## Background
A supplier of research equipment serves robotics labs, and machine builders who develop handling cells. Their customers need to handle thin, soft or wet-filled objects that ordinary grippers crush or drop. They want a four-finger tactile robot hand, with sixteen driven finger joints, on its own six-axis bench arm. It comes ready to program. About 200 are needed a year. It is a premium product: function comes before price.

## Goals
- Hold a thin plastic cup, about 90 mm across the rim and filled with 0.3 l of water (320 g in all), between the fingertips.
- Carry 1.7 kg held against the palm, with the arm stretched out.
- Feel light touch and vibration at every fingertip, and show bystanders how hard each one presses.
- Reach at least 400 mm from the shoulder axis to the first wrist axis.
- Turn at 150 degrees/s or more at base, shoulder and elbow, and 300 at the wrist.
- Close a finger joint through 90 degrees within 0.25 s, unloaded.
- Hold the loaded arm still when power fails.
- Let labs replace one joint or fingertip themselves.

## Constraints
- Whole robot with its mounting: at most 16 kg. Hand, from mounting face to fingertip: at most 320 mm.
- Hand and arm meet at an ISO 9409-1-50-4-M6 face. Other tools fitted there need 12 V, 0.5 A, a serial line, and endless turning of the last axis.
- Arm supply: 48 V, 300 W. Hand supply: 24 V, 5 A at most, with CAN.
- Bench: 8 mm slots for M6 nuts, two of them 210 mm apart. The arm alone must also bolt to four M6 on a 110 mm circle.
- Indoors, 10 to 40 °C, with some dust. No grease may escape from the arm.

**Design reasoning**

## What the stretched arm has to lift
I allow 1.3 kg for the hand with its adapter and leads, so the flange carries 3.0 kg with the payload. The links are 243.5 and 213 mm, which puts the first wrist axis 456.5 mm from the shoulder. With the hand pointing straight out, the object lies about 0.69 m out.

With estimated link masses, the shoulder sees:
- hand and object: 3.0 kg at 0.68 m, 20 N m
- wrists and flange: 2 kg at 0.47 m, 9 N m
- forearm: 1.3 kg at 0.35 m, 4.5 N m
- upper arm: 3.4 kg at 0.12 m, 4 N m
- the wrist's side offsets, at their worst: a little over 1 N m

That is about 39 N m. The same sum gives about 20 N m at the elbow and 8.5 at the first wrist.

## Three joint sizes, one design
One joint size throughout would be simpler to stock. But three shoulder-size joints at the wrist would add roughly 3.6 kg at 0.46 m or more, which is another 16 N m and far past the shoulder's rating. So there are three sizes of one design, with barrels of 90, 75 and 60 mm.

Planetary gears would be cheaper than strain wave gears. With 3 arcminutes of play, though, the object would wander by 0.6 mm at 0.69 m. I take strain wave sets of 100:1 with crossed roller bearings and frameless motors.

| Joint | Needed, N m | Motor × 100 × 0.7 | Reducer rating | Peak limit |
|---|---|---|---|---|
| Shoulder | 39 | 45.5 | 40 | 56 |
| Elbow | 20 | 29 | 24 | 28 |
| Wrist | 8.5 | 10.5 | 10 | 12 |

The 17 N m between load and peak at the shoulder accelerates about 2.6 kg m² at 6.5 rad/s², so full speed takes about 0.5 s. Some 0.5 kg m² of that is the rotor, seen through the gear.

A 625-line code ring on the motor gives 625 × 4 × 100 = 250,000 steps a turn. A magnet on the output tells which motor turn the joint is in.

## Holding when the power fails
A sprung 3 mm pin drops between the six arms of a star on the motor shaft. A star fixed to the shaft would throw the rotor's whole momentum onto that pin, so the star is clamped between friction washers and can slip. At the shoulder, 150 N × 0.35 × two faces × 7.55 mm gives 0.8 N m, or 80 N m at the joint. The elbow holds 40 and the wrists 21. All three lie above the joint's peak.

## Wires through the middle, and one exception
Each joint is hollow. A steel tube of 7 mm bore turns with the output and carries three twin leads for 48 V and RS-485, from board to board. In the endless last joint a capsule slip ring sits in this tube. It feeds a board in the flange, which makes the tool's 12 V.

The hand's 24 V could go the same way. But the ring has eight circuits of 1 A, and 5 A out and back would take ten. The hand's two leads therefore hang outside, in a loop strapped to the forearm. With the hand fitted, the arm has to stay within what that loop allows.

## Sixteen motors in a hand
Tendons from motors in the forearm would make light fingers, but they would have to cross three wrist axes. All the motors in the palm don't fit either. Each drive box fills about 34.3 × 19.6 × 24.6 mm, or 16.5 cm³, so sixteen take some 265 cm³. The palm, less the thumb's notch, is about 270 cm³ before walls and main board. So the drives become the finger links, and only four sit in the palm.

Each drive has a 12 mm coreless motor with a flat 82.4:1 gearhead and a last stage of 12 to 42 teeth, 288:1 in all. It gives 0.23 N m rated, 0.92 at stall and 545 degrees/s. At stall the last mesh carries 0.92 / 0.0084 = 110 N. On 3 mm of module 0.4 that is about 300 MPa at the tooth root, so the wheel is tempered 42CrMo4, in one piece with horn and axle.

The axle runs in a 686 and a 695 bearing, 13.5 mm apart. A sideways knock of 33 N on the middle of a straight finger's tip puts about 420 N on the upper one, close to what it bears at rest. A longer axle would help, but it would thicken every link.

## Holding the cup
Counting only the joints that bend the digits, the straight thumb is the weakest side of the pinch: 0.23 N m over 106 mm gives 2.2 N. Index and middle finger oppose it with 1.7 N each. The cup weighs 3.1 N and hangs on two sides, so it needs a friction of 3.1 / (2 × 2.2) = 0.7. Soft silicone should give that. A twisted thumb also loads its swing joint, so the grip has to be tested. Short bursts toward stall are in reserve.

## A fingertip that feels and glows
Strain gauges behind the tip would also read its weight and the pull of its cable. I use an air chamber under a 2.5 mm silicone skin, with a barometer, an accelerometer and colour LEDs on one board. A clear inner thimble spreads the light and stops the skin from collapsing. A metal ring clamps the skin's collar.

## Making 200 a year
- **Housings and forearm bend:** investment cast in A356, with 1 mm of stock on machined faces. Die-casting tools don't pay at 200 to 400 of a kind, and milling would waste most of each block.
- **Foot, arm tubes and tool flange:** turned 6061.
- **Caps:** moulded ABS with about 1 degree of draft. Each size serves every joint of that size.
- **Drive cases:** 3,200 a year, milled in 6061. A casting would still need all its bearing seats bored.
- **Finger brackets:** laser-cut and bent 5052. Two shoulder screws in reamed holes locate each finger fork on its horn, and the other cheek floats on a bush, so scatter in the bend loads nothing.
- **Palm covers:** sintered PA12, with no tooling.

Motors, reducers, bearings, solenoids, slip ring, buffer battery and connectors are bought.

## Assembly and repair
Each arm joint is built as a unit, with its cap left off. Links then plug together with spigots and six radial screws under a rubber band. Two of the six stand closer, so a link fits one way only. The leads are plugged and tied before the caps go on. A lab can take out one joint by its caps, bands and screws. It must first release the leads' contacts from their plugs, which don't pass the tubes.

The drives are built first, then the digits, then the palm. A finger's tip comes off together with its fork, by five screws, because the two screws in its base lie inside the fork. Its last lead is potted in and is replaced with it. Before any work on the hand, both its 24 V supply and the buffer battery must be switched off, because the battery alone keeps the hand and its own pins live.

## Check against the brief
- **Cup between fingertips:** to be tested; the bending joints suffice from friction 0.7.
- **1.7 kg at full stretch:** to be tested. With estimated link masses the shoulder needs 39 of its 40 N m, which is little margin: the links have to be weighed, and if they are heavier, the shoulder needs a stronger gear set. The grip on each object, and whether the hand's leads reach that far, need trying too.
- **Touch, vibration and display:** provided; sensitivity to be tested.
- **Reach:** met, 456.5 mm against 400.
- **Arm speed:** met by rating, 180 and 360 degrees/s against 150 and 300.
- **Finger closing:** to be tested. At full speed it takes 90 / 545 = 0.17 s, which leaves 0.08 s for starting and stopping.
- **Holding without power:** on paper the torque suffices. With wear and scatter the clutches still hold 65, 33 and 18 N m against loads of 39, 20 and 8.5. Each joint can first sag by up to 0.6 degrees, until an arm of its star meets the pin; at the shoulder that is about 7 mm at the object. From full speed downward, the shoulder can slip on by ½ × 2.6 × 3.14² / (65 − 39) = 0.5 rad, about 28 degrees. The buyer has yet to say whether this counts as still; if not, the star needs more arms and the clutch a stronger spring.
- **Replaceable joints and tips:** met, with hand tools and a contact extractor.
- **Mass:** not yet shown. About 14.8 of 16 kg with a full cup and the hand's buffer battery is partly estimated, so the robot has to be weighed.
- **Hand length:** met, 282 mm of 320.
- **ISO face, tool supply, endless turning:** met, with 12 V, 0.5 A and RS-485 at the flange; endless only without this hand's leads.
- **Arm supply:** the bus is laid out for 48 V and 7 A; the six motors are rated 815 W together, so the control must cap their total. Keeping to 300 W over a working cycle is to be tested.
- **Hand supply:** met. The motors take 16 × 0.25 = 4 A at 12 V at rated torque, and the controller holds them to 5 A, which is about 2.8 A from the 24 V. Charging the buffer battery adds at most 0.5 A, which makes 3.3 of 5 A. CAN has its own lead.
- **Bench and 110 mm circle:** met, with plate screws 210 mm apart and four M6 holes on the foot's circle.
- **Dust and grease:** seals, slide rings, bands and gaskets are in place; to be tested.
- **Temperature:** to be tested. A drive chip beside a stalled motor is estimated at 110 °C in 45 °C air, against a limit of 125. Heat under the wrist caps also needs measuring.
- **Price:** not costed.
- **Ready to program:** not shown; control box, 24 V supply and software aren't in the model and have to be specified.

The hand has no brakes, so without current its grip can slacken, and up to 1.7 kg can fall on someone's hand or foot. A buffer battery therefore lies on the bench, between the stopped 24 V supply and the hand's power plug, and feeds the hand through a power failure or an emergency stop. Its six lithium iron phosphate cells give at most 6 × 3.6 = 21.6 V. Below 22 V the main board thus knows that the supply is gone, and lets the fingers hold but not move. The cells store 29 Wh. At the controller's limit the hand draws 2.8 × 24 = 67 W, which leaves about 25 minutes to take the object out. A switch on the battery slackens the fingers if they hold something that they shouldn't. An empty battery or a torn lead still drops the object, and the changeover has to be tested. The buyer must still tell how people are kept from under the hand.

Some weak spots stay open. The hand isn't sealed against a spill; its boards need a coating. The open 686 bearing has no shield, and a hard sideways knock marks it. A shielded one needs a seat 1.5 mm deeper, and which knocks to expect is a question to the buyer. Only 0.55 mm of horn remains outside the shoulder screws; its strength in a knock has to be worked out. Fingers can meet at the ends of their ranges, so software must keep them apart. Some cables in the hand need better guidance: their loops hang free beside the joints and can catch. Where clips can hold them without pulling at the ends of the ranges has to be worked out on moving digits, and the model doesn't have these clips.

design.py (build123d, millimetres) builds the pieces and their assembly, and ends with product, the parts list, where each made piece names the folder of its shop programs. Its other words: bodies: what moves as one, the first standing still; joins: how the copies of a body hold; joints: a tree, each at 0 in the pose drawn; couples: gears, screws, belts and cables; cables: drawn only; order: each copy with the way it comes from, and how far; show: about six seconds of the product at work; stands: false if it is held, hung or bolted down; mounted: what a wall, door or bench holds; yearly: how many are made in a year; spec: the ratings, loads, sizes and flows of such a product; drives: what moves each axis; tools: tool points with their payload; tolerances: datums, sizes and fits that matter, by piece. Part 1 of 5:

FILE: design.py
"""Four-finger tactile hand with sixteen joints on a six-axis carrier arm, holding a cup of water."""

import functools
import math
from collections import defaultdict
from dataclasses import dataclass
from typing import NamedTuple

from build123d import *


# ---------------------------------------------------------------- pose, degrees from the stretched arm and straight fingers
ARM_POSE = (-27.5, -20, 52, 140, 112, -8)
HAND_POSE = {"index": (-26, 18, 35, 36), "middle": (-15, 18, 45, 29), "ring": (8, 6, 36, 28), "thumb": (74, 41, 28, 72)}
FINGER_RANGE = ((-27, 27), (-11, 92), (-10, 98), (-13, 93))
THUMB_RANGE = ((15, 80), (-6, 67), (-11, 94), (-9, 98))
ARM_RANGE = 360
ELBOW_RANGE = 160  # the joint itself turns as far as the others, but further on the first wrist meets the shoulder housing

# ---------------------------------------------------------------- screws, ISO metric coarse
# Screws in metal go in with medium thread locker; those of the reducers and output bearings are of class 12.9.
PITCH = {1.6: 0.35, 2: 0.4, 2.5: 0.45, 3: 0.5, 4: 0.7, 5: 0.8, 6: 1}
CLEAR = {1.6: 1.8, 2: 2.4, 2.5: 2.9, 3: 3.4, 4: 4.5, 5: 5.5, 6: 6.6}
HEAD = {1.6: 3, 2: 3.8, 2.5: 4.5, 3: 5.5, 4: 7, 5: 8.5, 6: 10}  # ISO 4762
KEY = {1.6: 1.5, 2: 1.5, 2.5: 2, 3: 2.5, 4: 3, 5: 4, 6: 5}
SUNK_HEAD = 2.24  # ISO 10642, times the thread
DRILL_POINT = 0.3  # length of a 118 degree point, times the drill
SLIP = 0.04  # play of a shaft that slides into its seat
PRESS = 0.03  # how tight a shaft or pin is that is pressed in
EDGE_BREAK = 0.3  # chamfer of cut edges that a hand meets

# ---------------------------------------------------------------- arm: links
SHOULDER_HEIGHT = 152
SHOULDER_OFFSET = 120
UPPER_ARM = 243.5
ELBOW_OFFSET = 93
FOREARM = 213
WRIST_1_OFFSET = 104
WRIST_2_OFFSET = 85
FLANGE_OFFSET = 92
JOINT_GAP, SLIDE_RING_T = 0.5, 0.38  # between a housing and the link that it turns on, and the ring that shuts this gap
RATIO = 100

PLATE_SIDE, PLATE_T, PLATE_CORNER = 250, 12, 10
PLATE_SCREWS = 210  # square of the table screws
PLATE_SPARE = [(85, a) for a in (0, -20, -60, -120, -160, 180)] + [(66, a) for a in (-45, -135)]  # radius and angle of the holes for other arms
SLOT_NUT = (20, 13, 6.5)
WELL_D, WELL_DEPTH = 11, 6.5  # counterbore for M6
TIE_MOUNT = 1  # the spare hole that carries a cable tie mount

FOOT_D, FOOT_RIM = 128, 18
FOOT_CIRCLE = 110
FOOT_BOLTS = (45, 135, 225, 315)
FOOT_DOWELS, FOOT_DOWEL, FOOT_DOWEL_L = (0, 180), 5, 12  # on the bolts' circle
FOOT_SEAT = 16  # floor of the bolt pockets
FOOT_POCKET_R, FOOT_POCKET_WALL = 30, 46
FOOT_PLUG_WALL, FOOT_PLUG_FLOOR, FOOT_PLUG_Z, FOOT_FLAT = 52, 6, 19, (44, 30, 11)  # flat for the supply socket

UPPER_TUBE_D, UPPER_TUBE_BORE = 66, 58
FORE_TUBE_D, FORE_TUBE_BORE = 54, 44
TUBE_COLLAR = 2
FLARE = 40  # degrees
BEND_REACH = 45  # elbow axis to the face that takes the forearm tube
BEND_R, BEND_WALL = 38, 4

TOOL_D = 63  # ISO 9409-1-50-4-M6
TOOL_CIRCLE, TOOL_RECESS, TOOL_RECESS_DEPTH, TOOL_DOWEL = 50, 31.5, 6, 6
TOOL_SCREWS = (45, 135, 225, 315)
TOOL_FLOOR, TOOL_RELIEF_D, TOOL_RELIEF = 14, 34, 2  # the tool board lies on the ledge round the relief
TOOL_BOARD_D, TOOL_BOARD_T, TOOL_BOARD_CIRCLE, TOOL_BOARD_SCREWS = 46, 1.6, 39.5, (90, 210, 330)
SUPPLY_PLUG, TOOL_PLUG = (16, 10, 20, 5, 12), (10, 8, 12, 2, 8)  # thread, tail, flange, face and mouth of the panel sockets
TOOL_CAP_D, TOOL_CAP_H, TOOL_CAP_THREAD = 11, 3, 5
SUPPLY_PLUG_D, SUPPLY_PLUG_NUT, SUPPLY_PLUG_L = 16, 12, 40  # on the control box's cable
TOOL_PLUG_Z = 24  # socket for tools


# ---------------------------------------------------------------- arm: joints
@dataclass(frozen=True)
class Size:
    """One size of joint. Its z runs from the housing's output face to the cap; the branch lies along x."""

    name: str
    barrel: float
    centre: float  # output face to the branch's axis
    rim: tuple  # the cap's slanted rim above that axis, opposite the branch and over it
    crown: float  # the cap's top above that axis
    cap_edge: float
    cap_circle: float
    band: float
    spigot: float  # coupling under the band
    radial_screw: float
    gear: int  # strain wave set
    gear_d: float
    gear_circle: float
    gear_screws: int
    teeth_d: float
    spline_w: float
    cup_l: float
    boss_d: float
    boss_bore: float
    boss_circle: float
    boss_screw: float
    boss_screws: int
    bearing_w: float  # output bearing
    race_d: float
    flange_circle: float
    flange_screw: float
    stator_d: float  # frameless motor
    stator_bore: float
    stack: float
    rotor_bore: float
    motor_torque: float
    rated: float  # the reducer's rating, which the motor reaches at 70% efficiency
    peak: float  # the controller's limit
    speed: float
    clutch: float  # newtons of the brake's spring
    clutch_t: float  # and its strip

    r = property(lambda s: s.barrel / 2)
    plug = property(lambda s: s.band + 3)  # depth of a coupling
    throat = property(lambda s: s.spigot / 2 - 2)
    cup_z = property(lambda s: s.bearing_w + 1)
    spline_z = property(lambda s: s.cup_z + s.cup_l)
    plate_z = property(lambda s: s.spline_z + s.spline_w)
    seat_z = property(lambda s: s.plate_z + MOTOR_PLATE_T)
    front_z = property(lambda s: s.plate_z + MOTOR_PLATE_LIP + PRELOAD_H)
    rotor_z = property(lambda s: s.front_z + SHAFT_BEARING_W + 1.5)
    stack_z = property(lambda s: s.rotor_z + MAGNET_OVERHANG)
    rear_z = property(lambda s: s.stack_z + s.stack + MAGNET_OVERHANG + 1)
    winding_z = property(lambda s: s.stack_z + s.stack + WINDING + 1)
    deck_z = property(lambda s: s.rear_z + SHAFT_BEARING_W + DECK_LIP)
    board_z = property(lambda s: s.deck_z + POST_H)
    rim_z = property(lambda s: s.centre + sum(s.rim) / 2)
    slant = property(lambda s: math.degrees(math.atan((s.rim[1] - s.rim[0]) / s.barrel)))
    way_x = property(lambda s: s.r - RIM_WALL - CABLE_WAY_DEPTH)


LARGE = Size("Large", barrel=90, centre=62, rim=(11, 48), crown=51, cap_edge=5, cap_circle=72, band=8, spigot=81, radial_screw=3,
             gear=20, gear_d=70, gear_circle=62, gear_screws=12, teeth_d=50.8, spline_w=7.5, cup_l=21.3, boss_d=32, boss_bore=16, boss_circle=24, boss_screw=5, boss_screws=8,
             bearing_w=13, race_d=50, flange_circle=40, flange_screw=5, stator_d=50, stator_bore=35, stack=22, rotor_bore=26,
             motor_torque=0.65, rated=40, peak=56, speed=180, clutch=150, clutch_t=0.33)
MEDIUM = Size("Medium", barrel=75, centre=46, rim=(14, 42), crown=54, cap_edge=7, cap_circle=59, band=7, spigot=66, radial_screw=2.5,
              gear=17, gear_d=60, gear_circle=54, gear_screws=12, teeth_d=43.2, spline_w=6.5, cup_l=21.4, boss_d=27.2, boss_bore=11, boss_circle=19, boss_screw=5, boss_screws=6,
              bearing_w=11, race_d=40, flange_circle=31, flange_screw=4, stator_d=45, stator_bore=31, stack=18, rotor_bore=22,
              motor_torque=0.42, rated=24, peak=28, speed=180, clutch=75, clutch_t=0.25)
SMALL = Size("Small", barrel=60, centre=42.5, rim=(17, 34), crown=42, cap_edge=4, cap_circle=45, band=6, spigot=52, radial_screw=2,
             gear=14, gear_d=50, gear_circle=44, gear_screws=6, teeth_d=35.6, spline_w=6, cup_l=18.5, boss_d=23, boss_bore=11, boss_circle=17, boss_screw=4, boss_screws=6,
             bearing_w=9, race_d=32, flange_circle=25, flange_screw=3, stator_d=38, stator_bore=26, stack=10, rotor_bore=17,
             motor_torque=0.15, rated=10, peak=12, speed=360, clutch=40, clutch_t=0.2)

FOOT_H = SHOULDER_HEIGHT - LARGE.centre - JOINT_GAP
BASE_BRANCH = SHOULDER_OFFSET - LARGE.centre - JOINT_GAP
SHOULDER_BRANCH, ELBOW_BRANCH = 63, 49
WRIST_BRANCH = WRIST_2_OFFSET - SMALL.centre - JOINT_GAP
LONG_WRIST_BRANCH = WRIST_1_OFFSET - SMALL.centre - JOINT_GAP
BEND_RISE = ELBOW_OFFSET - MEDIUM.centre - JOINT_GAP
UPPER_TUBE_L = UPPER_ARM - SHOULDER_BRANCH - ELBOW_BRANCH
FORE_TUBE_L = FOREARM - BEND_REACH - WRIST_BRANCH
TOOL_L = FLANGE_OFFSET - SMALL.centre - JOINT_GAP

RING_OF_SIX, BETWEEN_SIX = (20, 90, 150, 210, 270, 340), range(0, 360, 60)  # two of a coupling's screws stand closer, so that it fits one way only
STOCK = 1  # on the machined faces of castings
RIM_WALL, CAST_CORNER = 3, 0.6
BLEND = 4  # between barrel and branch
BAND_SEAT, BAND_PROUD, BAND_GRIP = 1, 0.2, 1.2
STRETCH = 0.022  # small soft rings are made under size by this share
CAP_WALL, CAP_TILT, CAP_DOME, CAP_DRAFT = 2, 4, 500, 1
GASKET_T, CAP_LIFT = 1.5, 1  # the gasket, and what the cap on its posts squeezes it to
CAP_BEAD, CAP_BEAD_H = 0.9, 2.8
CAP_SCREWS = (70, 180, 290)
CAP_SCREW, CAP_BOSS, CAP_WELL, CAP_FLOOR = 2.5, 7.4, 5, 3
CAP_BOSS_L, CAP_TAPER = 44, 0.6  # draft of bosses and wells
POST_H, POST_D = 13, 6
BOARD_SCREWS, BOARD_CIRCLE = (25, 145, 265), 38
JOINT_BOARD_D, JOINT_BOARD_HOLE, JOINT_BOARD_T = 52, 13, 1.6
CABLE_WAY, CABLE_WAY_DEPTH = 12, 5.5
LEAD_ANGLE, LEAD_R, LEAD_SLOT = 102, 15.2, (13.5, 3, 1.2)  # the motor's plug passes the deck here
MOTOR_PLATE_T, MOTOR_PLATE_LIP, MOTOR_PLATE_BOSS = 3, 1, 25
MAGNET_OVERHANG, AIR_GAP, STATOR_RIM, WINDING = 0.5, 0.6, 1.6, 3.5
REAR_BOSS_D = 26  # holds the rear bearing inside the end windings
BEARING_FIT, GRIND = 0.01, 0.1  # how tight a bearing's seats are (k5, N7), and the stock that is ground off a seat
SHAFT_D, SHAFT_BORE, SHAFT_SHOULDER, SHAFT_FLATS = 12, 9, 14.5, 11
SHAFT_BEARING_D, SHAFT_BEARING_W, BEARING_LIP = 21, 5, 19  # 6801
FIXED_SEAT, FLOATING_SEAT = SHAFT_BEARING_D - BEARING_FIT, SHAFT_BEARING_D + 0.02  # N7 at the rear, G7 in the motor plate
PRELOAD_WASHER, PRELOAD_H = (17, 20.6, 0.4), 1  # bore, outside and sheet of the wave washer behind the floating bearing, and its fitted height
SPRING_BITE = 0.2  # wave springs are drawn this far into what they press
WAVE_HUB_D, WAVE_HUB_L = 17, 4
WIRE_TUBE_D, WIRE_TUBE_BORE, WIRE_TUBE_EDGE, WIRE_TUBE_STOP, WIRE_TUBE_FIT = 8, 7, 0.15, 1, 0.02  # ground, and pressed into the output flange
TUBE_SEAL_W, TUBE_SEAL_LIP = 3, 0.2  # in the wave generator's hub
TUBE_BUSH_L, TUBE_BUSH_FLANGE, TUBE_BUSH_PLAY = 5, 0.5, 0.08  # in the rotor shaft's end
GUARD_BORE, GUARD_D, GUARD_L, GUARD_LIP = 6, 9, 4, 0.6  # covers the edge at each end of the tube
GEAR_SCREW, GEAR_HEAD_Z, GEAR_THREAD = 3, 3.2, 7  # and the least length of thread in the casting
RACE_PILOT, FLANGE_WEB, HEAD_ROOM = 1, 4.5, 1
FLEX_BOSS_T, FLEX_WALL = 3, 0.6
STAR_T, STAR_D, STAR_ARM, STAR_ARMS = 1.9, 23, 3, 6
CLUTCH_D, SHIM_T, DRIVE_WASHER_T, LINING_T, WASHER_PLAY = 18, 0.5, 0.76, 0.5, 0.2
CLUTCH_SPRING, CLUTCH_SPRING_H, CLUTCH_TURNS, CLUTCH_WAVES = (12.4, 17.8), 3, 5, 3.5  # bore and outside of the crest-to-crest spring, its fitted height, and its waves a turn
CLIP_T, CLIP_GROOVE_D, CLIP_GROOVE_W, CLIP_BACK, CLIP_LUG, CLIP_HOLE = 1, 11.5, 1.1, 1.8, 3.3, 1.7  # DIN 471 12 x 1
DECK_LIP = 1.5  # over the rear bearing; the heights that follow count from the deck
CLUTCH_SPRING_Z = SHIM_T - DECK_LIP
STAR_Z = CLUTCH_SPRING_Z + CLUTCH_SPRING_H + DRIVE_WASHER_T + LINING_T
CLIP_Z = STAR_Z + STAR_T + LINING_T + DRIVE_WASHER_T
FLATS_Z, MOTOR_HUB_Z, SHAFT_TOP, MOTOR_HUB_D = 1.5, CLIP_Z + CLIP_T, 10.2, 17  # the code ring's hub stops on the circlip
MOTOR_RING_D, MOTOR_RING_T, MOTOR_RING_TOP, MOTOR_RING_WELL = 25, 0.4, 11, 13.4  # reflective code ring
CODE_LINES, READER_LINES_PER_INCH = 625, 225  # 62.5 kHz at the wrists' full speed, of the reader's 200
CODE_TRACK_R = CODE_LINES / READER_LINES_PER_INCH * 25.4 / math.tau
OUTPUT_HUB_Z, OUTPUT_RING_H, RING_TOP, OUTPUT_RING_D, OUTPUT_CHIP_R = 10.9, 4, 17.4, 12, 9.2  # the magnet gives 42 to 100 mT at its chip
RING_SCREW, RING_SCREW_L, RING_SCREW_ANGLE = 2, 2, 115
SOLENOID_ANGLE, SOLENOID_R, SOLENOID, SOLENOID_EARS, SOLENOID_EAR_T = 222, 13.5, (12, 7, 8), 11.6, 1.5
BRAKE_PIN, BRAKE_PIN_Z, BRAKE_STROKE = 3, 4.2, 2.5

# ---------------------------------------------------------------- hand: palm; x out of the palm, y to the thumb, z to the fingers
ADAPTER_T = 14
ADAPTER_SPIGOT, ADAPTER_HOLE, ADAPTER_BORE, ADAPTER_PLUG, ADAPTER_SCREW_Z = 4, 27, 34, 9, 5
ADAPTER_SPIGOT_PLAY = 0.08  # takes up what the dowel's distance from the axis scatters in flange and adapter
ADAPTER_SCREWS = (0, 90, 180, 285)  # one is out of step, so that the hand goes on one way only
ADAPTER_POCKETS, ADAPTER_POCKET_D, PLATE_POCKETS, PLATE_POCKET_D = (19, 71, 109, 161, 199, 251, 341), 9.5, range(-15, 200, 30), 11.5  # for lightness, in the faces that meet
POCKET_CIRCLE, POCKET_FLOOR = 48.5, 1.5
WRIST_PLATE_T = 6
WRIST_HOLLOW_D = 22
WRIST_X = -8  # the arm's axis in the hand
PALM_L, PALM_W = 95, 115
PALM_BACK, PALM_FRONT, PALM_FLOOR = -26.5, 10, 2
PALM_TOP, PALM_RIDGE, PALM_TOP_WALL = -1, 22, 5.5
HEEL_Y, HEEL_WALL, HEEL_SOLE, SIDE_WALL = -13, 2.5, 7, 4.5
PALM_CORNER, POCKET_CORNER, DRIVE_PLAY = 3.5, 5, 0.15
HEEL_SCREWS = [(x, y) for x in (-14, 2) for y in (-44, -24)]
PALM_SCREWS = [(-22, -3.8), (22, -3.8), (53.6, -46), (-53, -91.4), (-17.5, -91.4)]  # y and z
FRONT_COVER_T, BACK_COVER_T, BACK_COVER_WALL, BACK_COVER_RIM, COVER_EDGE = 3, 5, 1.5, 2.5, 2.5
BACK_COVER_EDGE, BACK_COVER_SWEEP = 3.2, 42  # its rounded edge, and the sweep toward the wrist on the thumb's side
GLANDS, GLAND_THREAD, LEAD_D = [(0, -58), (0, -75)], 10, 4.5  # x and z of the supply and bus glands
MAIN_BOARD, MAIN_BOARD_AT, MAIN_BOARD_T = (32, 44), (-33, -64), 1.6
MAIN_BOARD_SCREWS, LEDGE_W, LEDGE_H = (26, 38), 4, 4
SPLAY = 5
FINGER_ROOTS = {"index": (43.5, -1.5, -SPLAY), "middle": (0, 0.7, 0), "ring": (-43.5, -1.5, SPLAY)}  # y, z and lean
THUMB_ROOT, THUMB_LEAN = (-14.5, 19.3, -46), 5
THUMB_WALL, THUMB_BUSH_BORE, THUMB_BUSH_D, THUMB_BUSH_L = 3, 13, 15, 2.4  # the bush round the horn's spacer centres the thumb's first drive and takes its side load
FINGER_WAYS = {"index": (-19, 29), "middle": (-19, -14.5), "ring": (-19, -29)}  # x and y of the cable holes
THUMB_WAY, WAY_D = (-19, 40), 5.5  # a chain's plug passes, and the slit bush goes round the cable after it
CHASE_Y, CHASE_Z, CHASE_UP, CHASE_W = (2, 43), -34.5, (26, -10.5), 9  # slot in the floor that takes the cables past the thumb's drive
GROMMET_BORE, GROMMET_D, GROMMET_LIP, GROMMET_L, GROMMET_SLIT = 2.1, 7, 0.6, 6.5, 0.2

# ---------------------------------------------------------------- hand: digits
KNUCKLE, PROXIMAL, MIDDLE = 16.4, 54, 38.4
THUMB_OFFSET = (-27, 5, 39.9)
THUMB_KNUCKLE, THUMB_PROXIMAL = 17.7, 51.4
BRACKET_T, BRACKET_W, BRACKET_NOSE, BRACKET_CORNER = 1.52, 18, 8, 4
ROOT_BRACKET_T, THUMB_BASE_T, SPACER_T, TIP_GAP = 1.9, 2.28, 4.6, 2.5
SPACER_PILOT = 2  # in the horn's well
TIE_L, HOLE_EDGE = 22, 2.6
TIE_EYES, TIE_EYE_D = [(-2, -5), (2, -5)], 1.6  # for a thread that ties the chain down

# a finger drive: z is its output axis, its body lies along -x, its board on -y
DRIVE_R, DRIVE_REAR, HORN_Z = 9.8, 24.5, 13
COVER_T, COVER_BEND, COVER_TOP, COVER_HOLE, COVER_FRONT = 0.76, 0.8, 12.5, 13.2, 3.5
CASE_TOP, CASE_BOTTOM, CASE_SIDE = COVER_TOP - COVER_T, -12.1, COVER_T - DRIVE_R
CASE_EDGE, SEAT_EDGE = 0.55, 0.3  # chamfers under the cover's bend, and at the mouths of the bearings' seats
SIDE_SCREWS = [(-21, 6), (-21, -1.3)]  # in the top and in the bottom
REAR_SCREWS = (-4, 4)
HORN_D, HORN_CIRCLE = 12.8, 9.2
HORN_SCREWS, HORN_FITTED = (135, 315), (45, 225)  # two plain screws, and two whose ground shoulders locate the bracket
FITTED_D, FITTED_PLAY, FITTED_SHOULDER, LONG_FITTED_SHOULDER, FITTED_THREAD, FITTED_DEPTH = 2.5, 0.04, 3, 8, 3.5, 2.1
FITTED_POSITION = FITTED_PLAY  # zone of each hole that takes a shoulder: no more than its play, so that any bracket goes on any horn
HORN_WELL_D, HORN_WELL_DEPTH, HORN_HOLLOW_D, HORN_HOLLOWS = 5.2, 3, 2, (0, 90, 180, 270)  # for lightness
FINGER_RATED, FINGER_STALL, FINGER_SPEED = 0.23, 0.92, 545
MODULE, PINION_TEETH, WHEEL_TEETH, SHIFT, BACKLASH = 0.4, 12, 42, 0.3, 0.04
GEAR_CENTRES, PINION_ANGLE, PINION_JOURNAL = MODULE * (PINION_TEETH + WHEEL_TEETH) / 2, 197, 2
GEAR_Z, GEAR_W, GEAR_PLAY = 7.8, 3, 0.2
GEAR_FLOOR, GEAR_ROOM, GEAR_ROOM_REAR, GEAR_ROOM_CORNER = 5.2, 17.9, 19.3, 2.5
MOTOR_AT, MOTOR_D, MOTOR_L = (-12.8, 2.7), 12, 17  # the bare motor hangs in its bore under the floor of the gear room
MOTOR_NOTCH, MOTOR_BAY, MOTOR_BAY_AT, MOTOR_BAY_DEPTH = (-16.3, 0, 2.5), (11, 6), (-12.5, -4), 1.5  # x, y and width where its lead leaves the tail, and the bay that stows it
GEARHEAD_X, GEARHEAD_Y, GEARHEAD_FLANGE, GEARHEAD_TOP = (-19.1, -4.9), (-7, 8.8), 0.7, 11.6  # the flat gearhead on the motor's face
GEARHEAD_TOWER, GEARHEAD_WHEEL_D, GEARHEAD_WALL = (10.5, 11), 11.2, 0.7  # the room of its first two stages, and of the third under the pinion
GEARHEAD_SCREWS, GEARHEAD_STUD_AT, GEARHEAD_STUD, GEARHEAD_STUD_L, GEARHEAD_STUD_PLAY = [(-17.6, -4), (-6.6, 7)], (-13, -5.5), 2, 1.5, 0.02
# Both bearings bear 430 N at rest, 13.5 apart. That is 33 N sideways on the tip of a straight finger, nearly five times what the finger itself can push.
AXLE_BEARING, IDLER_BEARING, BEARING_RACE = (6, 13, 3.5), (5, 13, 4), 1.1  # bore, outside and width of an open 686 and a shielded 695, and their inner rings' wall
AXLE_FIT, AXLE_WAY_D, AXLE_FLOAT = 0.005, 11.6, 0.15  # how tight the seats are (k5, M6), the bore between them, and the room behind the lower one
AXLE_HUB_D, AXLE_SHORT = 7, 1  # the axle's shoulder, and how far its end stays inside the lower bearing
IDLER_BUSH_D, IDLER_BUSH_L, IDLER_BUSH_BORE, IDLER_PILOT = 6.5, 3, 3.2, 0.8  # a fork's lower cheek floats on it, 0.9 clear of the case
MAGNET_D, MAGNET_BORE, MAGNET_L, MAGNET_TOP, MAGNET_COLLAR_D = 10, 7, 4, -1.2, 8
SLEEVE_BORE = AXLE_BEARING[0] + 0.02
SENSOR_AT = (-0.4, MAGNET_TOP - MAGNET_L + 0.7)  # x and z of the angle chip: just inside the magnet's end, where an even 58 mT turn in the board's plane
DRIVE_BOARD, DRIVE_BOARD_AT, DRIVE_BOARD_T, DRIVE_BOARD_CORNER = (26, 15.4), (-10.3, -3.2), 1, 1.7
BOARD_PLAY, BOARD_ROOM_Y, BOARD_ROOM_LOW, BOARD_LEDGE, BOARD_SHELF = 0.1, -4.9, -7.4, 0.8, 3.5
DRIVE_BOARD_SCREWS, WAFER_SCREW, WAFER_L, WAFER_HEAD = [(-21, 2.7), (-8.5, 2.7)], 1.6, 4, (3, 0.5)  # x and z, in the shelf
SOCKETS, SOCKET_Y, SOCKET_WAY = {"rear": -19.8, "front": -13.6}, -6.6, 5.6  # x of the chain's two sockets
MOTOR_SOCKET, MOTOR_SOCKET_WAY = (-7.8, -6.6), 4.8  # x and z: beside them in the open mouth, set back so that its lead stays clear of the fork
LINK_REACH = MIDDLE - DRIVE_REAR
THUMB_REACH = THUMB_PROXIMAL - DRIVE_REAR
THUMB_TIP_REACH = DRIVE_REAR + TIP_GAP + BRACKET_T
TWIST_Z = THUMB_OFFSET[2] + THUMB_KNUCKLE - KNUCKLE - HORN_Z  # middle of the thumb's second drive

# a fingertip: z from its mounting face, the pad toward +x
TIP_D, TIP_BASE_D, TIP_SKIN_Z, TIP_H = 30, 26.5, 9.5, 34
TIP_RING_Z, TIP_STOP_Z, TIP_STOP_D, TIP_COLLAR_Z = 4, 6.2, 27.5, 6.8
TIP_STRAIGHT, TIP_LEAN = 0.58, 1.5  # share of the height before the dome, and the crown's shift toward the nail
SKIN_WALL, COLLAR_WALL, COLLAR_SQUEEZE, RING_PRESS = 2.5, 1.7, 0.15, 0.06
TIP_BOARD_D, TIP_BOARD_Z, TIP_BOARD_T = 22.6, 6.5, 1
TIP_LEAD_X, TIP_LEAD_D, TIP_PORT, TIP_PORT_W = -7.5, 6.5, 2.5, 4
TIP_SERVICE_PORT, TIP_SERVICE_Z, TIP_SERVICE_DEPTH = (7, 2.6), 6.2, 0.6  # the oval port in the ring is a blind recess
POTTING_Z = 4.2
SUPPORT_D, SUPPORT_H, SUPPORT_WALL, SUPPORT_FEET, SUPPORT_FOOT_D = 13, 24, 1.5, 17.4, 4.4
SUPPORT_SPAN, SUPPORT_BRIDGE_W, SUPPORT_HEEL_W = 24.2, 8.6, 14  # the bridge is wider under the nail, where a push on the pad ends

CUP_RIM, CUP_TOP, CUP_BOTTOM, CUP_H, CUP_WALL, CUP_FILL = 89, 81, 60, 102, 0.5, 84
CUP_FOOT, CUP_SHOULDERS, CUP_STEP = 12, (89, 95), 0.8  # heights of the steps in its wall
CUP_AT, CUP_LIFT = (-29.5, -327.5, 471.5), 135

# ---------------------------------------------------------------- wiring
MOTOR_LEAD_D, CHAIN_D, WIRE_D, TOOL_LEAD_D, SUPPLY_D = 1.3, 2, 0.8, 0.8, 7  # the motors', brakes' and tool's leads are flat, and this thick
BUS_LEAD_D, BUS_LEADS = 1.3, {"plus": ("red plastic", -1), "pair": ("white plastic", 0), "minus": ("black plastic", 1)}  # twin leads of 2 x 0.35 mm2 in ETFE, and their sides
BUS_PITCH, BUS_TIE_PITCH, BUS_PLUG_PITCH = 1.35, 2.7, 4  # from lead to lead: stacked in the tubes, side by side under a tie, and in a plug
BUS_SOCKETS = {"tube": (222, 20.3, 180), "branch": (345, 11.2, 0)}  # angle and radius of the two latching sockets on a joint board, and the way their mouths face from outward
TIE_AHEAD, TIE_HOLES_APART, TIE_HOLE, TIE_W, TIE_T, TIE_HEAD = 8, 9.6, 2.9, 2.5, 1, (4.4, 3.4)  # the cable tie before each socket, which takes the leads' twist and weight
BUS_NOTCH_AHEAD, BUS_NOTCH_W = 10.5, 8.4  # where the leads go down to the branch
JOINT_PLUGS = {"motor": (-4, 16.2), "brake": (-17.4, -7.6), "tool": (-15.3, 4.6)}
TOOL_PLUGS = {"arm": (-10, 0), "socket": (15.5, 0)}  # on the tool board
MAIN_PLUGS = {"supply": (-10, 5.5), "bus": (-4.5, -18), "ring": (-12.5, -9), "middle": (12.5, 9.3), "index": (12.5, 0), "thumb": (12.5, -9.3)}
SLIP_RING_L, SLIP_RING_ROTOR = 10, 3  # in the last wire tube
CHAIN_SIDE = 21  # a chain crosses each bending joint on its axis, this far from the link's middle
ROOT_LOOPS = {-1: [(-23, -15, 18), (-14, -19, 25)], 1: [(-23, 13, 18), (-22, 0, 26), (-14, -16, 24)]}  # slack over the palm, by the side of the finger that the lead comes out on
STRAP_Z, STRAP_W, STRAP_T, STRAP_EYE, STRAP_ANGLE = 110, 14, 2, 10, 195  # holds the hand's leads to the forearm
LEAD_LOOP = [(-4, -180, 421), (20, -160, 438), (40, -130, 441), (30, -104, 426), (6, -100, 418), (-6, -88, 440), (14, -66, 478)]
LEAD_BEND = 16  # between the two leads, over the strap's eye
LEAD_DROP = [(53, -28, 492), (22, -17, 452), (0, 15, 366), (-16, 45, 290), (-24, 65, 210), (-32, 95, 95), (-33, 142, 14)]
LEAD_TWIST, LEAD_TIES = 100, (2, 5)  # degrees from point to point, and the points at which the two leads are tied together
LEAD_TIE_BITE = 0.2  # into their jackets
FLOOR_PLUGS = [(-46, 200), (-16, 205)]
POWER_PLUG_L, BATTERY, BATTERY_EDGE = 24, (70, 100, 42), 12  # the battery's side toward the bus plug, from the power plug's middle
SUPPLY_RUN = [(12, 128, 30), (56, 157, 8), (196, 138, 3.5), (298, 130, 3.5)]


# ================================================================ features
UP, DOWN = (0, 0, 1), (0, 0, -1)
FROM_FLOOR = (Align.CENTER, Align.CENTER, Align.MIN)


class Bore(NamedTuple):
    """A drilled hole: its mouth and way, the drill and its depth at full size; a thread (size, pitch, depth), a countersink, a reamer."""

    at: tuple
    along: tuple
    d: float
    depth: float
    thread: tuple = ()
    sink: float = 0
    ream: float = 0

    def moved(self, place):
        return self._replace(at=point(place, self.at), along=way(place, self.along))


def polar(r, angle, z=0):
    return (r * math.cos(math.radians(angle)), r * math.sin(math.radians(angle)), z)


def circle_of(d, angles, z):
    return [polar(d / 2, a, z) for a in angles]


def evenly(count):
    """Angles round a circle, none of them on x."""
    return [360 * (k + 0.5) / count for k in range(count)]


def point(place, at=(0, 0, 0)):
    return tuple(round(v, 4) for v in (place * Pos(*at)).position)


def way(place, along):
    return tuple(round(v, 6) for v in (place * Pos(*along)).position - place.position)


def frame(at=(0, 0, 0), x=(1, 0, 0), z=UP):
    return Location(Plane(at, x_dir=x, z_dir=z))


def tapped(at, along, size, depth, pitch=None):
    pitch = pitch or PITCH[size]
    return Bore(at, along, round(size - pitch, 2 if size < 4 else 1), depth + 1.5 * pitch, (size, pitch, depth))


def reamed(at, along, d, depth):
    return Bore(at, along, round(d - (0.1 if d < 3 else 0.2), 1), depth, ream=d)


def drill(bores):
    """Cuts the holes from the part that is being built."""
    cutters = []
    for bore in bores:
        r, lead = (bore.ream or bore.d) / 2, 0.3
        outline = [(0, -lead), (r, -lead), (r, bore.depth), (0, bore.depth + DRILL_POINT * bore.d)]
        if bore.thread:
            size, _, depth = bore.thread
            outline[1:2] = [(size / 2, -lead), (size / 2, depth), (r, depth)]
        if bore.sink:
            outline[1:2] = [(bore.sink / 2 + lead, -lead), (r, bore.sink / 2 - r)]
        flat = Face(Wire.make_polygon([(x, 0, z) for x, z in outline]))
        cutters.append(Plane(bore.at, z_dir=bore.along) * Solid.revolve(flat, 360, Axis.Z))
    add(cutters, mode=Mode.SUBTRACT)


def chamfered(corners):
    """An outline of (r, z) in which every (r, z, size) has become a chamfer."""
    outline = []
    for before, corner, after in zip(corners[-1:] + corners[:-1], corners, corners[1:] + corners[:1]):
        if len(corner) == 2:
            outline.append(corner)
            continue
        for other in (before, after):
            share = corner[2] / math.dist(corner[:2], other[:2])
            outline.append(tuple(c + (o - c) * share for c, o in zip(corner[:2], other[:2])))
    return outline


def half_section(corners):
    with BuildSketch(Plane.XZ) as section:
        with BuildLine():
            Polyline(chamfered(corners), close=True)
        make_face()
    return section.sketch


def outline_sketch(corners, plane=Plane.XY):
    """A face through (u, v), in which every (u, v, radius) is rounded."""
    with BuildSketch(plane) as face:
        with BuildLine():
            Polyline([c[:2] for c in corners], close=True)
        make_face()
        for u, v, radius in (c for c in corners if len(c) == 3):
            fillet(face.vertices().sort_by_distance((u, v, 0))[0], radius)
    return face.sketch


def ring_section(bore, outside, low, high, edge=0):
    corners = [(bore / 2, low), (outside / 2, low), (outside / 2, high), (bore / 2, high)]
    return [(*c, edge) for c in corners] if edge else corners


def make_ring(bore, outside, low, high, edge=0):
    with BuildPart() as ring:
        revolve(half_section(ring_section(bore, outside, low, high, edge)), Axis.Z)
    return ring.part


def bolt_circle(d, angles, z, along, size, depth, thread=False):
    if thread:
        return [tapped(polar(d / 2, a, z), along, size, depth) for a in angles]
    return [Bore(polar(d / 2, a, z), along, CLEAR[size], depth) for a in angles]


# ================================================================ standard parts
@functools.cache
def make_socket_screw(d, length):  # ISO 4762
    with BuildPart() as screw:
        revolve(half_section([(0, -length), (d / 2, -length, 0.12 * d), (d / 2, 0), (HEAD[d] / 2, 0), (HEAD[d] / 2, d, 0.1 * d), (0, d)]), Axis.Z)
        with BuildSketch(Plane.XY.offset(d)):
            RegularPolygon(KEY[d] / 2, 6, major_radius=False)
        extrude(amount=-0.55 * d, mode=Mode.SUBTRACT)
    return screw.part


@functools.cache
def make_sunk_screw(d, length):  # ISO 10642
    head = SUNK_HEAD * d / 2
    with BuildPart() as screw:
        revolve(half_section([(0, -length), (d / 2, -length, 0.1 * d), (d / 2, d / 2 - head), (head, 0), (0, 0)]), Axis.Z)
        with BuildSketch():
            RegularPolygon(d / 3, 6, major_radius=False)
        extrude(amount=-0.44 * d, mode=Mode.SUBTRACT)
    return screw.part


@functools.cache
def make_pan_screw(d, length):  # ISO 7045
    with BuildPart() as screw:
        revolve(half_section([(0, -length), (d / 2, -length, 0.12 * d), (d / 2, 0), (d, 0), (d, 0.36 * d), (0.6 * d, 0.8 * d), (0, 0.8 * d)]), Axis.Z)
        with BuildSketch(Plane.XY.offset(0.8 * d)):
            Rectangle(d, 0.25 * d)
            Rectangle(0.25 * d, d)
        extrude(amount=-0.45 * d, mode=Mode.SUBTRACT)
    return screw.part


@functools.cache
def make_fitted_screw(shoulder):
    """An M2 pan head screw with a ground shoulder."""
    d, r, tip = 2, (FITTED_D - FITTED_PLAY) / 2, -shoulder - FITTED_THREAD
    with BuildPart() as screw:
        add(make_pan_screw(d, -tip))
        revolve(half_section([(0, -shoulder), (r, -shoulder, 0.05), (r, 0), (0, 0)]), Axis.Z)
    return screw.part


def make_wafer_screw():
    d, (head, height) = WAFER_SCREW, WAFER_HEAD
    with BuildPart() as screw:
        revolve(half_section([(0, -WAFER_L), (d / 2, -WAFER_L, 0.12 * d), (d / 2, 0), (head / 2, 0), (head / 2, height, 0.15), (0, height)]), Axis.Z)
        with BuildSketch(Plane.XY.offset(height)):
            Rectangle(0.8 * d, 0.2 * d)
            Rectangle(0.2 * d, 0.8 * d)
        extrude(amount=-height, mode=Mode.SUBTRACT)
    return screw.part


@functools.cache
def make_button_screw(d, length):  # ISO 7380
    with BuildPart() as screw:
        revolve(half_section([(0, -length), (d / 2, -length, 0.12 * d), (d / 2, 0), (0.95 * d, 0), (0.95 * d, 0.1 * d), (0.75 * d, 0.35 * d), (0.42 * d, 0.55 * d), (0, 0.55 * d)]), Axis.Z)
        with BuildSketch(Plane.XY.offset(0.55 * d)):
            RegularPolygon(d / 3, 6, major_radius=False)
        extrude(amount=-0.35 * d, mode=Mode.SUBTRACT)
    return screw.part


@functools.cache
def make_set_screw(d, length):  # ISO 4026
    with BuildPart() as screw:
        revolve(half_section([(0, -length), (d / 2, -length, 0.12 * d), (d / 2, 0), (0, 0)]), Axis.Z)
        with BuildSketch():
            RegularPolygon(d / 4, 6, major_radius=False)
        extrude(amount=-1.2, mode=Mode.SUBTRACT)
    return screw.part


def make_dowel(d, length):  # ISO 2338
    with BuildPart() as pin:
        revolve(half_section([(0, 0), (d / 2, 0, 0.1 * d), (d / 2, length, 0.1 * d), (0, length)]), Axis.Z)
    return pin.part


def make_wave_spring(bore, outside, t, fitted):
    """Three waves; its lower crests stand on z = 0."""
    wave = (fitted + SPRING_BITE - t) / 2
    rims = [Edge.make_spline([polar(d / 2, a, wave + wave * math.cos(math.radians(3 * a))) for a in range(0, 360, 10)], periodic=True) for d in (bore, outside)]
    with BuildPart() as spring:
        extrude(Face.make_surface_from_curves(*rims), amount=t, dir=UP)
    return spring.part


def make_circlip():  # DIN 471
    r = CLIP_GROOVE_D / 2
    with BuildPart() as clip:
        with BuildSketch():
            with Locations((0, 0.2 * CLIP_BACK)):
                Circle(r + 0.8 * CLIP_BACK)
            Rectangle(3 * CLIP_LUG, r + CLIP_LUG, align=(Align.CENTER, Align.MAX))
            Circle(r + CLIP_LUG, mode=Mode.INTERSECT)
            Circle(r, mode=Mode.SUBTRACT)
            Rectangle(CLIP_LUG, 2 * r, align=(Align.CENTER, Align.MAX), mode=Mode.SUBTRACT)
            with Locations([polar(r + CLIP_LUG / 2, 270 + side * 27) for side in (-1, 1)]):
                Circle(CLIP_HOLE / 2, mode=Mode.SUBTRACT)
        extrude(amount=CLIP_T)
    return clip.part


def make_shaft_bearing_inner():
    return make_ring(SHAFT_D, 14.9, 0, SHAFT_BEARING_W)


def make_shaft_bearing_outer():
    with BuildPart() as ring:
        w, r = SHAFT_BEARING_W, SHAFT_BEARING_D / 2
        revolve(half_section([(7.5, 0.3), (9.5, 0.3), (9.5, 0), (r, 0), (r, w), (9.5, w), (9.5, w - 0.3), (7.5, w - 0.3)]), Axis.Z)
    return ring.part


def make_panel_socket(thread, tail, flange, face, mate):
    """A sealed circular socket, screwed in from the front."""
    with BuildPart() as socket:
        revolve(half_section([(0, -tail), (thread / 2, -tail, 0.5), (thread / 2, 0), (flange / 2, 0), (flange / 2, face, 0.4), (mate / 2, face),
                              (mate / 2, face - 7), (0.35 * mate, face - 7), (0.35 * mate, face - 0.5), (0, face - 0.5)]), Axis.Z)
    return socket.part


def make_tool_cap():
    """Shuts the tool socket; z = 0 is the socket's face."""
    r, sleeve = TOOL_CAP_D / 2, TOOL_PLUG[4] / 2
    with BuildPart() as cap:
        revolve(half_section([(0, 0), (sleeve - 1, 0), (sleeve - 1, -TOOL_CAP_THREAD), (sleeve, -TOOL_CAP_THREAD, 0.4), (sleeve, 0), (r, 0), (r, TOOL_CAP_H, 0.6), (0, TOOL_CAP_H)]), Axis.Z)
    return cap.part


def make_supply_plug():
    """Its threaded sleeve goes into the socket's mouth; z = 0 is the socket's face."""
    r, sleeve, nut = SUPPLY_PLUG_D / 2, SUPPLY_PLUG[4] / 2, SUPPLY_PLUG_NUT
    with BuildPart() as plug:
        revolve(half_section([(0, 0), (sleeve - 1.7, 0), (sleeve - 1.7, -6), (sleeve, -6, 0.5), (sleeve, 0), (r, 0, 0.5), (r, nut, 0.5), (r - 1, nut),
                              (r - 1, SUPPLY_PLUG_L - nut), (SUPPLY_D / 2 + 1, SUPPLY_PLUG_L), (0, SUPPLY_PLUG_L)]), Axis.Z)
    return plug.part


def make_slot_nut():
    length, width, height = SLOT_NUT
    with BuildPart() as nut:
        section = [(-width / 2, 0, 2), (width / 2, 0, 2), (width / 2, height - 2), (3.9, height - 2), (3.9, height), (-3.9, height), (-3.9, height - 2), (-width / 2, height - 2)]
        extrude(outline_sketch(section, Plane.YZ), amount=length / 2, both=True)
        Hole(3)
    return nut.part


def make_tie_mount():
    with BuildPart() as mount:
        with BuildSketch():
            RectangleRounded(15, 24, 2)
        extrude(amount=7)
        with Locations((0, 0, 4.5)):
            Box(15, 8, 3, mode=Mode.SUBTRACT)
        with Locations((0, 0, 7)):
            CounterBoreHole(CLEAR[6] / 2, 6, 5)
    return mount.part


# ================================================================ arm: couplings between the links
def socket_corners(s, top):
    """Section of a coupling's socket, from the band's seat over the face into the throat."""
    seat, bore = s.r - BAND_SEAT, s.spigot / 2
    return [(seat, top - s.band), (seat, top), (bore, top, 0.4), (bore, top - s.plug), (s.throat, top - s.plug)]


def socket_bores(s):
    """Countersunk holes under the band; the socket's face is z = 0."""
    return [Bore(polar(s.r - BAND_SEAT, a, -s.band / 2), polar(-1, a), CLEAR[s.radial_screw], 4.5, sink=SUNK_HEAD * s.radial_screw + 0.3) for a in RING_OF_SIX]


def radial_length(s):
    return {3: 10, 2.5: 8, 2: 8}[s.radial_screw]


def spigot_bores(s):
    depth = radial_length(s) - (s.r - BAND_SEAT - s.spigot / 2) + 1.2
    return [tapped(polar(s.spigot / 2, a, -s.band / 2), polar(-1, a), s.radial_screw, depth) for a in RING_OF_SIX]


def machine_socket(s, place):
    """Cuts a socket's face, bore and band seat from the casting that is being built."""
    corners = [(s.r + 2, -s.band), *socket_corners(s, 0), (0, -s.plug), (0, STOCK + 1), (s.r + 2, STOCK + 1)]
    add(place * Solid.revolve(half_section(corners).face(), 360, Axis.Z), mode=Mode.SUBTRACT)
    drill(bore.moved(place) for bore in socket_bores(s))


def band_bore(s):
    return s.barrel - 2 * BAND_SEAT - BAND_GRIP


def make_band(s):
    return make_ring(band_bore(s), s.barrel + 2 * BAND_PROUD, -s.band, 0)


def slide_ring_outline(s):
    """It lies captive round the output bearing's inner ring, between the flange and the housing."""
    with BuildSketch() as ring:
        Circle(s.r + BAND_PROUD)
        Circle(s.race_d / 2 + WASHER_PLAY, mode=Mode.SUBTRACT)
    return ring.sketch


def make_slide_ring(s):
    with BuildPart() as ring:
        extrude(slide_ring_outline(s), amount=SLIDE_RING_T)
    return ring.part


# ================================================================ arm: base
def plate_bores():
    corners = [Bore((x * PLATE_SCREWS / 2, y * PLATE_SCREWS / 2, PLATE_T), DOWN, CLEAR[6], PLATE_T) for x, y in ((1, 1), (-1, 1), (-1, -1), (1, -1))]
    threads = [(FOOT_CIRCLE / 2, a) for a in FOOT_BOLTS] + PLATE_SPARE
    dowels = [Bore(at, DOWN, FOOT_DOWEL - 0.2, PLATE_T + 1, ream=FOOT_DOWEL - PRESS) for at in circle_of(FOOT_CIRCLE, FOOT_DOWELS, PLATE_T)]
    return corners + [tapped(polar(r, a, PLATE_T), DOWN, 6, PLATE_T + 2) for r, a in threads] + dowels


def plate_outline():
    with BuildSketch() as outline:
        RectangleRounded(PLATE_SIDE, PLATE_SIDE, PLATE_CORNER)
    return outline.sketch


def make_base_plate():
    with BuildPart() as plate:
        extrude(plate_outline(), amount=PLATE_T)
        drill(plate_bores())
        with Locations((0, 0, PLATE_T)), GridLocations(PLATE_SCREWS, PLATE_SCREWS, 2, 2):
            Hole(WELL_D / 2, WELL_DEPTH)
        underside, *_, top = plate.faces().sort_by(Axis.Z)
        chamfer(underside.edges() + top.edges(), EDGE_BREAK)
    return plate.part


def foot_section():
    s = LARGE
    return [(s.throat, 0, 0.5), (FOOT_D / 2, 0, 0.5), (FOOT_D / 2, FOOT_RIM), (s.r - 0.5, FOOT_H - s.band), *socket_corners(s, FOOT_H)]


def foot_bolt_bores():
    dowels = [Bore(at, UP, FOOT_DOWEL - 0.2, FOOT_DOWEL_L / 2 + 1, sink=FOOT_DOWEL + 1, ream=FOOT_DOWEL + 0.02) for at in circle_of(FOOT_CIRCLE, FOOT_DOWELS, 0)]
    return bolt_circle(FOOT_CIRCLE, FOOT_BOLTS, FOOT_SEAT, DOWN, 6, FOOT_SEAT) + dowels


def foot_side_bores():
    supply = tapped((0, FOOT_PLUG_WALL, FOOT_PLUG_Z), (0, -1, 0), 16, 17, pitch=1.5)
    return [supply] + [bore.moved(Pos(0, 0, FOOT_H)) for bore in socket_bores(LARGE)]


def foot_flat():
    with BuildSketch(Plane.XY.offset(FOOT_PLUG_FLOOR)) as flat:
        with Locations((0, FOOT_PLUG_WALL)):
            RectangleRounded(*FOOT_FLAT, align=(Align.CENTER, Align.MIN))
    return flat.sketch


def make_foot():
    with BuildPart() as foot:
        revolve(half_section(foot_section()), Axis.Z)
        with BuildSketch(Plane.XY.offset(FOOT_SEAT)):
            with PolarLocations(FOOT_POCKET_WALL + FOOT_POCKET_R, len(FOOT_BOLTS), FOOT_BOLTS[0]):
                Circle(FOOT_POCKET_R)
        extrude(amount=FOOT_H, mode=Mode.SUBTRACT)
        extrude(foot_flat(), amount=FOOT_H, mode=Mode.SUBTRACT)
        drill(foot_bolt_bores() + foot_side_bores())
    return foot.part


# ================================================================ arm: housings and caps
def branch_socket(s, branch):
    return Pos(branch, 0, s.centre) * Rot(0, 90, 0)


def rim_plane(s, lift=0):
    return Plane((0, 0, s.rim_z + lift), x_dir=(0, 1, 0), z_dir=way(Rot(0, -s.slant, 0), UP))


def housing_steps(s):
    """Diameter and depth of the bores from the output face: reducer, stator, the face of the rear bearing's boss, that bearing, its lip."""
    return [(s.gear_d, s.seat_z), (s.stator_d + SLIP, s.stack_z + s.stack), (REAR_BOSS_D + 2, s.rear_z), (FIXED_SEAT, s.rear_z + SHAFT_BEARING_W), (BEARING_LIP, s.deck_z + 1)]


def stepped_bore(steps, start):
    corners, z = [(0, start)], start
    for d, depth in steps:
        corners += [(d / 2, z), (d / 2, depth)]
        z = depth
    return corners + [(0, z)]


def post_places(s):
    return [polar(s.cap_circle / 2, a) for a in CAP_SCREWS] + [polar(BOARD_CIRCLE / 2, a) for a in BOARD_SCREWS]


def solenoid_place(s):
    return Rot(0, 0, SOLENOID_ANGLE) * Pos(SOLENOID_R + SOLENOID[0] / 2, 0, s.deck_z)


def housing_main_core(s):
    """The room in the barrel as cast, with the groove for the end windings and the slot for the motor's plug."""
    gear, stator, _, seat, lip = ((d / 2 - STOCK, depth - STOCK) for d, depth in housing_steps(s))
    boss, face, c = REAR_BOSS_D / 2, s.rear_z - STOCK, CAST_CORNER
    corners = [(0, -STOCK), (gear[0], -STOCK), (*gear, c), (stator[0], gear[1]), (stator[0], s.winding_z, c), (boss, s.winding_z, c), (boss, face),
               (seat[0], face), (*seat, c), (lip[0], seat[1]), (lip[0], s.deck_z), (0, s.deck_z)]
    with BuildPart() as core:
        revolve(outline_sketch(corners, Plane.XZ), Axis.Z)
        with BuildSketch(Plane.XY.offset(s.deck_z)):
            with PolarLocations(LEAD_R, 1, LEAD_ANGLE):
                RectangleRounded(*LEAD_SLOT, rotation=90)
        extrude(amount=s.rear_z - s.deck_z)
    return core.part

def housing_branch_core(s, branch):
    """The room in the branch, with the way for the cables up to the deck."""
    low, high = max(s.centre - 4, s.seat_z + 2.5), s.centre + s.throat - 0.6
    with BuildPart() as core:
        with BuildSketch(Plane.YZ):
            with Locations((0, s.centre)):
                Circle(s.throat)
        extrude(amount=branch + STOCK)
        Cylinder(s.r - 0.5, 2 * (s.centre + s.r), align=FROM_FLOOR, mode=Mode.SUBTRACT)
        fillet(core.edges().filter_by(GeomType.BSPLINE), CAST_CORNER)
        with BuildSketch(Plane.YZ.offset(s.way_x)):
            with Locations((0, (low + high) / 2)):
                RectangleRounded(CABLE_WAY, high - low, 3)
        extrude(amount=s.r + 2.5 - s.way_x)
    return core.part


def deck_room(s):
    r, top = s.r - RIM_WALL, s.deck_z + s.barrel
    with BuildPart() as room:
        revolve(outline_sketch([(0, s.deck_z), (r, s.deck_z, CAST_CORNER), (r, top), (0, top)], Plane.XZ), Axis.Z)
    return room.part


@functools.cache
def housing_body(s, branch):
    """Barrel and branch, cut off on the slant, with the deck and its posts."""
    with BuildPart() as body:
        with Locations((0, 0, -STOCK)):
            Cylinder(s.r, s.centre + s.r + 20, align=FROM_FLOOR)
        with BuildSketch(Plane.YZ):
            with Locations((0, s.centre)):
                Circle(s.r - 0.3)
        extrude(amount=branch + STOCK)
        fillet(body.edges().filter_by(GeomType.BSPLINE), BLEND)
        with BuildSketch(rim_plane(s)):
            Rectangle(2 * s.barrel, 2 * s.barrel)
        extrude(amount=s.barrel, mode=Mode.SUBTRACT)
        Cylinder(s.r - RIM_WALL, s.deck_z, align=FROM_FLOOR)
        add(deck_room(s), mode=Mode.SUBTRACT)
        post = outline_sketch([(0, -1), (POST_D / 2 + CAST_CORNER + 0.1, -1), (POST_D / 2 + CAST_CORNER + 0.1, 0), (POST_D / 2, 0, CAST_CORNER), (POST_D / 2, POST_H), (0, POST_H)], Plane.XZ)
        with Locations([(x, y, s.deck_z) for x, y, _ in post_places(s)]):
            add(Solid.revolve(post.face(), 360, Axis.Z))
    return body.part


def housing_bores(s):
    gear = bolt_circle(s.gear_circle, evenly(s.gear_screws), s.seat_z, UP, GEAR_SCREW, GEAR_HEAD_Z + gear_screw_length(s) + 1 - s.seat_z, thread=True)
    posts = [tapped((x, y, s.board_z), DOWN, CAP_SCREW, 6) for x, y, _ in post_places(s)]
    brake = [tapped((0, side * SOLENOID_EARS / 2, 0), DOWN, 2, 4.4).moved(solenoid_place(s)) for side in (-1, 1)]
    return gear + posts + brake


def make_housing(s, branch):
    with BuildPart() as housing:
        add(housing_body(s, branch))
        add(housing_main_core(s), mode=Mode.SUBTRACT)
        add(housing_branch_core(s, branch), mode=Mode.SUBTRACT)
        split(bisect_by=Plane.XY)
        mouth = [(0, 0), (s.gear_d / 2 + 0.4, 0), (s.gear_d / 2, 0.4)]
        revolve(half_section(mouth + stepped_bore(housing_steps(s), 0)[2:]), Axis.Z, mode=Mode.SUBTRACT)
        machine_socket(s, branch_socket(s, branch))
        drill(housing_bores(s))
    return housing.part


@functools.cache
def cap_dome(s, wall=0):
    """The cap's outside, or with wall the room in it, carried on below the rim."""
    low, high = s.centre + s.rim[0] - 6, s.centre + s.crown + 10
    r = s.r - wall
    with BuildPart() as dome:
        revolve(half_section([(0, low), (r, low), (r - (high - low) * math.tan(math.radians(CAP_DRAFT)), high), (0, high)]), Axis.Z)
        with Locations(Pos(0, 0, s.centre + s.crown) * Rot(0, -CAP_TILT, 0) * Pos(0, 0, -CAP_DOME) * Rot(90, 0, 0) * Rot(0, 0, -90)):
            Sphere(CAP_DOME - wall, mode=Mode.INTERSECT)
        fillet(dome.faces().filter_by(GeomType.SPHERE).edges(), s.cap_edge - wall)
    return dome.part


def cap_room(s):
    """The room in the cap, round its three drafted bosses."""
    with BuildPart() as room:
        add(cap_dome(s, CAP_WALL))
        with Locations(circle_of(s.cap_circle, CAP_SCREWS, s.board_z)):
            Cone(CAP_BOSS / 2, CAP_BOSS / 2 + CAP_TAPER, CAP_BOSS_L, align=FROM_FLOOR, mode=Mode.SUBTRACT)
        fillet(room.edges(Select.LAST).filter_by(GeomType.BSPLINE), CAST_CORNER)
    return room.part


def cap_wells(s):
    hole, well = CLEAR[CAP_SCREW] / 2, CAP_WELL / 2
    section = half_section([(0, -1), (hole, -1), (hole, CAP_FLOOR), (well, CAP_FLOOR), (well + CAP_TAPER, CAP_BOSS_L), (0, CAP_BOSS_L)])
    with BuildPart() as wells:
        with Locations(circle_of(s.cap_circle, CAP_SCREWS, s.board_z)):
            add(Solid.revolve(section.face(), 360, Axis.Z))
    return wells.part


def make_cap(s):
    with BuildPart() as cap:
        add(cap_dome(s))
        with BuildPart() as bead:
            with Locations((0, 0, s.centre)):
                Cylinder(s.r + CAP_BEAD, s.barrel, align=FROM_FLOOR)
            split(bisect_by=rim_plane(s, CAP_LIFT + CAP_BEAD_H), keep=Keep.BOTTOM)
            fillet(bead.faces().filter_by(GeomType.PLANE).sort_by(Axis.Z)[-1].edges(), CAP_BEAD)
        split(bisect_by=rim_plane(s, CAP_LIFT), keep=Keep.TOP)
        with BuildPart():
            with Locations(circle_of(s.cap_circle, CAP_SCREWS, s.board_z)):
                Cylinder(CAP_BOSS / 2 + 1, s.barrel, align=FROM_FLOOR)
            add(cap_dome(s, CAP_WALL / 2), mode=Mode.INTERSECT)
        add(cap_room(s), mode=Mode.SUBTRACT)
        add(cap_wells(s), mode=Mode.SUBTRACT)
    return cap.part


def gasket_outline(s):
    """The housing's slanted rim."""
    with BuildSketch() as gasket:
        for r, mode in ((s.r + CAP_BEAD / 2, Mode.ADD), (s.r - RIM_WALL + 0.1, Mode.SUBTRACT)):
            Ellipse(r / math.cos(math.radians(s.slant)), r, rotation=90, mode=mode)
    return gasket.sketch


def make_gasket(s):
    with BuildPart() as gasket:
        extrude(gasket_outline(s), amount=GASKET_T)
    return gasket.part


# ================================================================ arm: inside a joint
# The grease stays in the reducer between the seals of the output bearing, the front shaft bearing and the wire tube.
# The faces of output bearing, sleeve, circular spline and motor plate are laid in flange sealant.
def output_flange_section(s, stock=0):
    """The wire tube's reamed seat runs nearly through it, and ends on a stop."""
    r, race, tube, stop = (s.spigot - SLIP) / 2, (s.race_d + SLIP) / 2, (WIRE_TUBE_D - WIRE_TUBE_FIT) / 2 - stock, WIRE_TUBE_STOP - s.plug
    return [(WIRE_TUBE_BORE / 2, -s.plug, 0.5), (r, -s.plug, 0.6), (r, 0, 0.3), (race, 0, 0.3), (race, -RACE_PILOT), (tube, -RACE_PILOT, 0.3 + stock), (tube, stop), (WIRE_TUBE_BORE / 2, stop)]


def output_flange_bores(s):
    return bolt_circle(s.flange_circle, BETWEEN_SIX, -RACE_PILOT - FLANGE_WEB, UP, s.flange_screw, FLANGE_WEB + 0.5)


def make_output_flange(s):
    with BuildPart() as flange:
        revolve(half_section(output_flange_section(s)), Axis.Z)
        with Locations(circle_of(s.flange_circle, BETWEEN_SIX, -s.plug)):
            Cylinder((HEAD[s.flange_screw] + HEAD_ROOM) / 2, s.plug - RACE_PILOT - FLANGE_WEB, align=FROM_FLOOR, mode=Mode.SUBTRACT)
        drill(output_flange_bores(s) + spigot_bores(s))
    return flange.part


def wire_tube_section(s, stock=0):
    low, high, bore, r = WIRE_TUBE_STOP - JOINT_GAP - s.plug, s.deck_z + RING_TOP, WIRE_TUBE_BORE / 2, WIRE_TUBE_D / 2 + stock
    return [(bore, low, WIRE_TUBE_EDGE), (r, low, WIRE_TUBE_EDGE + stock), (r, high, WIRE_TUBE_EDGE + stock), (bore, high, WIRE_TUBE_EDGE)]


def make_wire_tube(s):
    with BuildPart() as tube:
        revolve(half_section(wire_tube_section(s)), Axis.Z)
    return tube.part


def make_tube_seal():
    """Its lip points to the grease; z = 0 is its back, on the rotor shaft's end."""
    r, tube, w = SHAFT_D / 2 + 0.05, WIRE_TUBE_D / 2, TUBE_SEAL_W
    with BuildPart() as seal:
        revolve(half_section([(tube + 0.4, 0), (r, 0, 0.3), (r, -w), (r - 0.8, -w), (r - 0.8, -1), (tube + 0.8, -1), (tube + 0.5, 0.4 - w), (tube - TUBE_SEAL_LIP / 2, 0.6 - w)]), Axis.Z)
    return seal.part


def make_flanged_bush(bore, seat, length, flange, t, edge):
    """z = 0 is the face of the flange that bears."""
    with BuildPart() as bush:
        revolve(half_section([(bore / 2, -length), (seat / 2, -length, 0.2), (seat / 2, 0), (flange / 2, 0), (flange / 2, t), (bore / 2, t, edge)]), Axis.Z)
    return bush.part


def make_tube_bush():
    return make_flanged_bush(WIRE_TUBE_D + TUBE_BUSH_PLAY, SHAFT_BORE + PRESS, TUBE_BUSH_L, SHAFT_D + 1, TUBE_BUSH_FLANGE, 0.3)
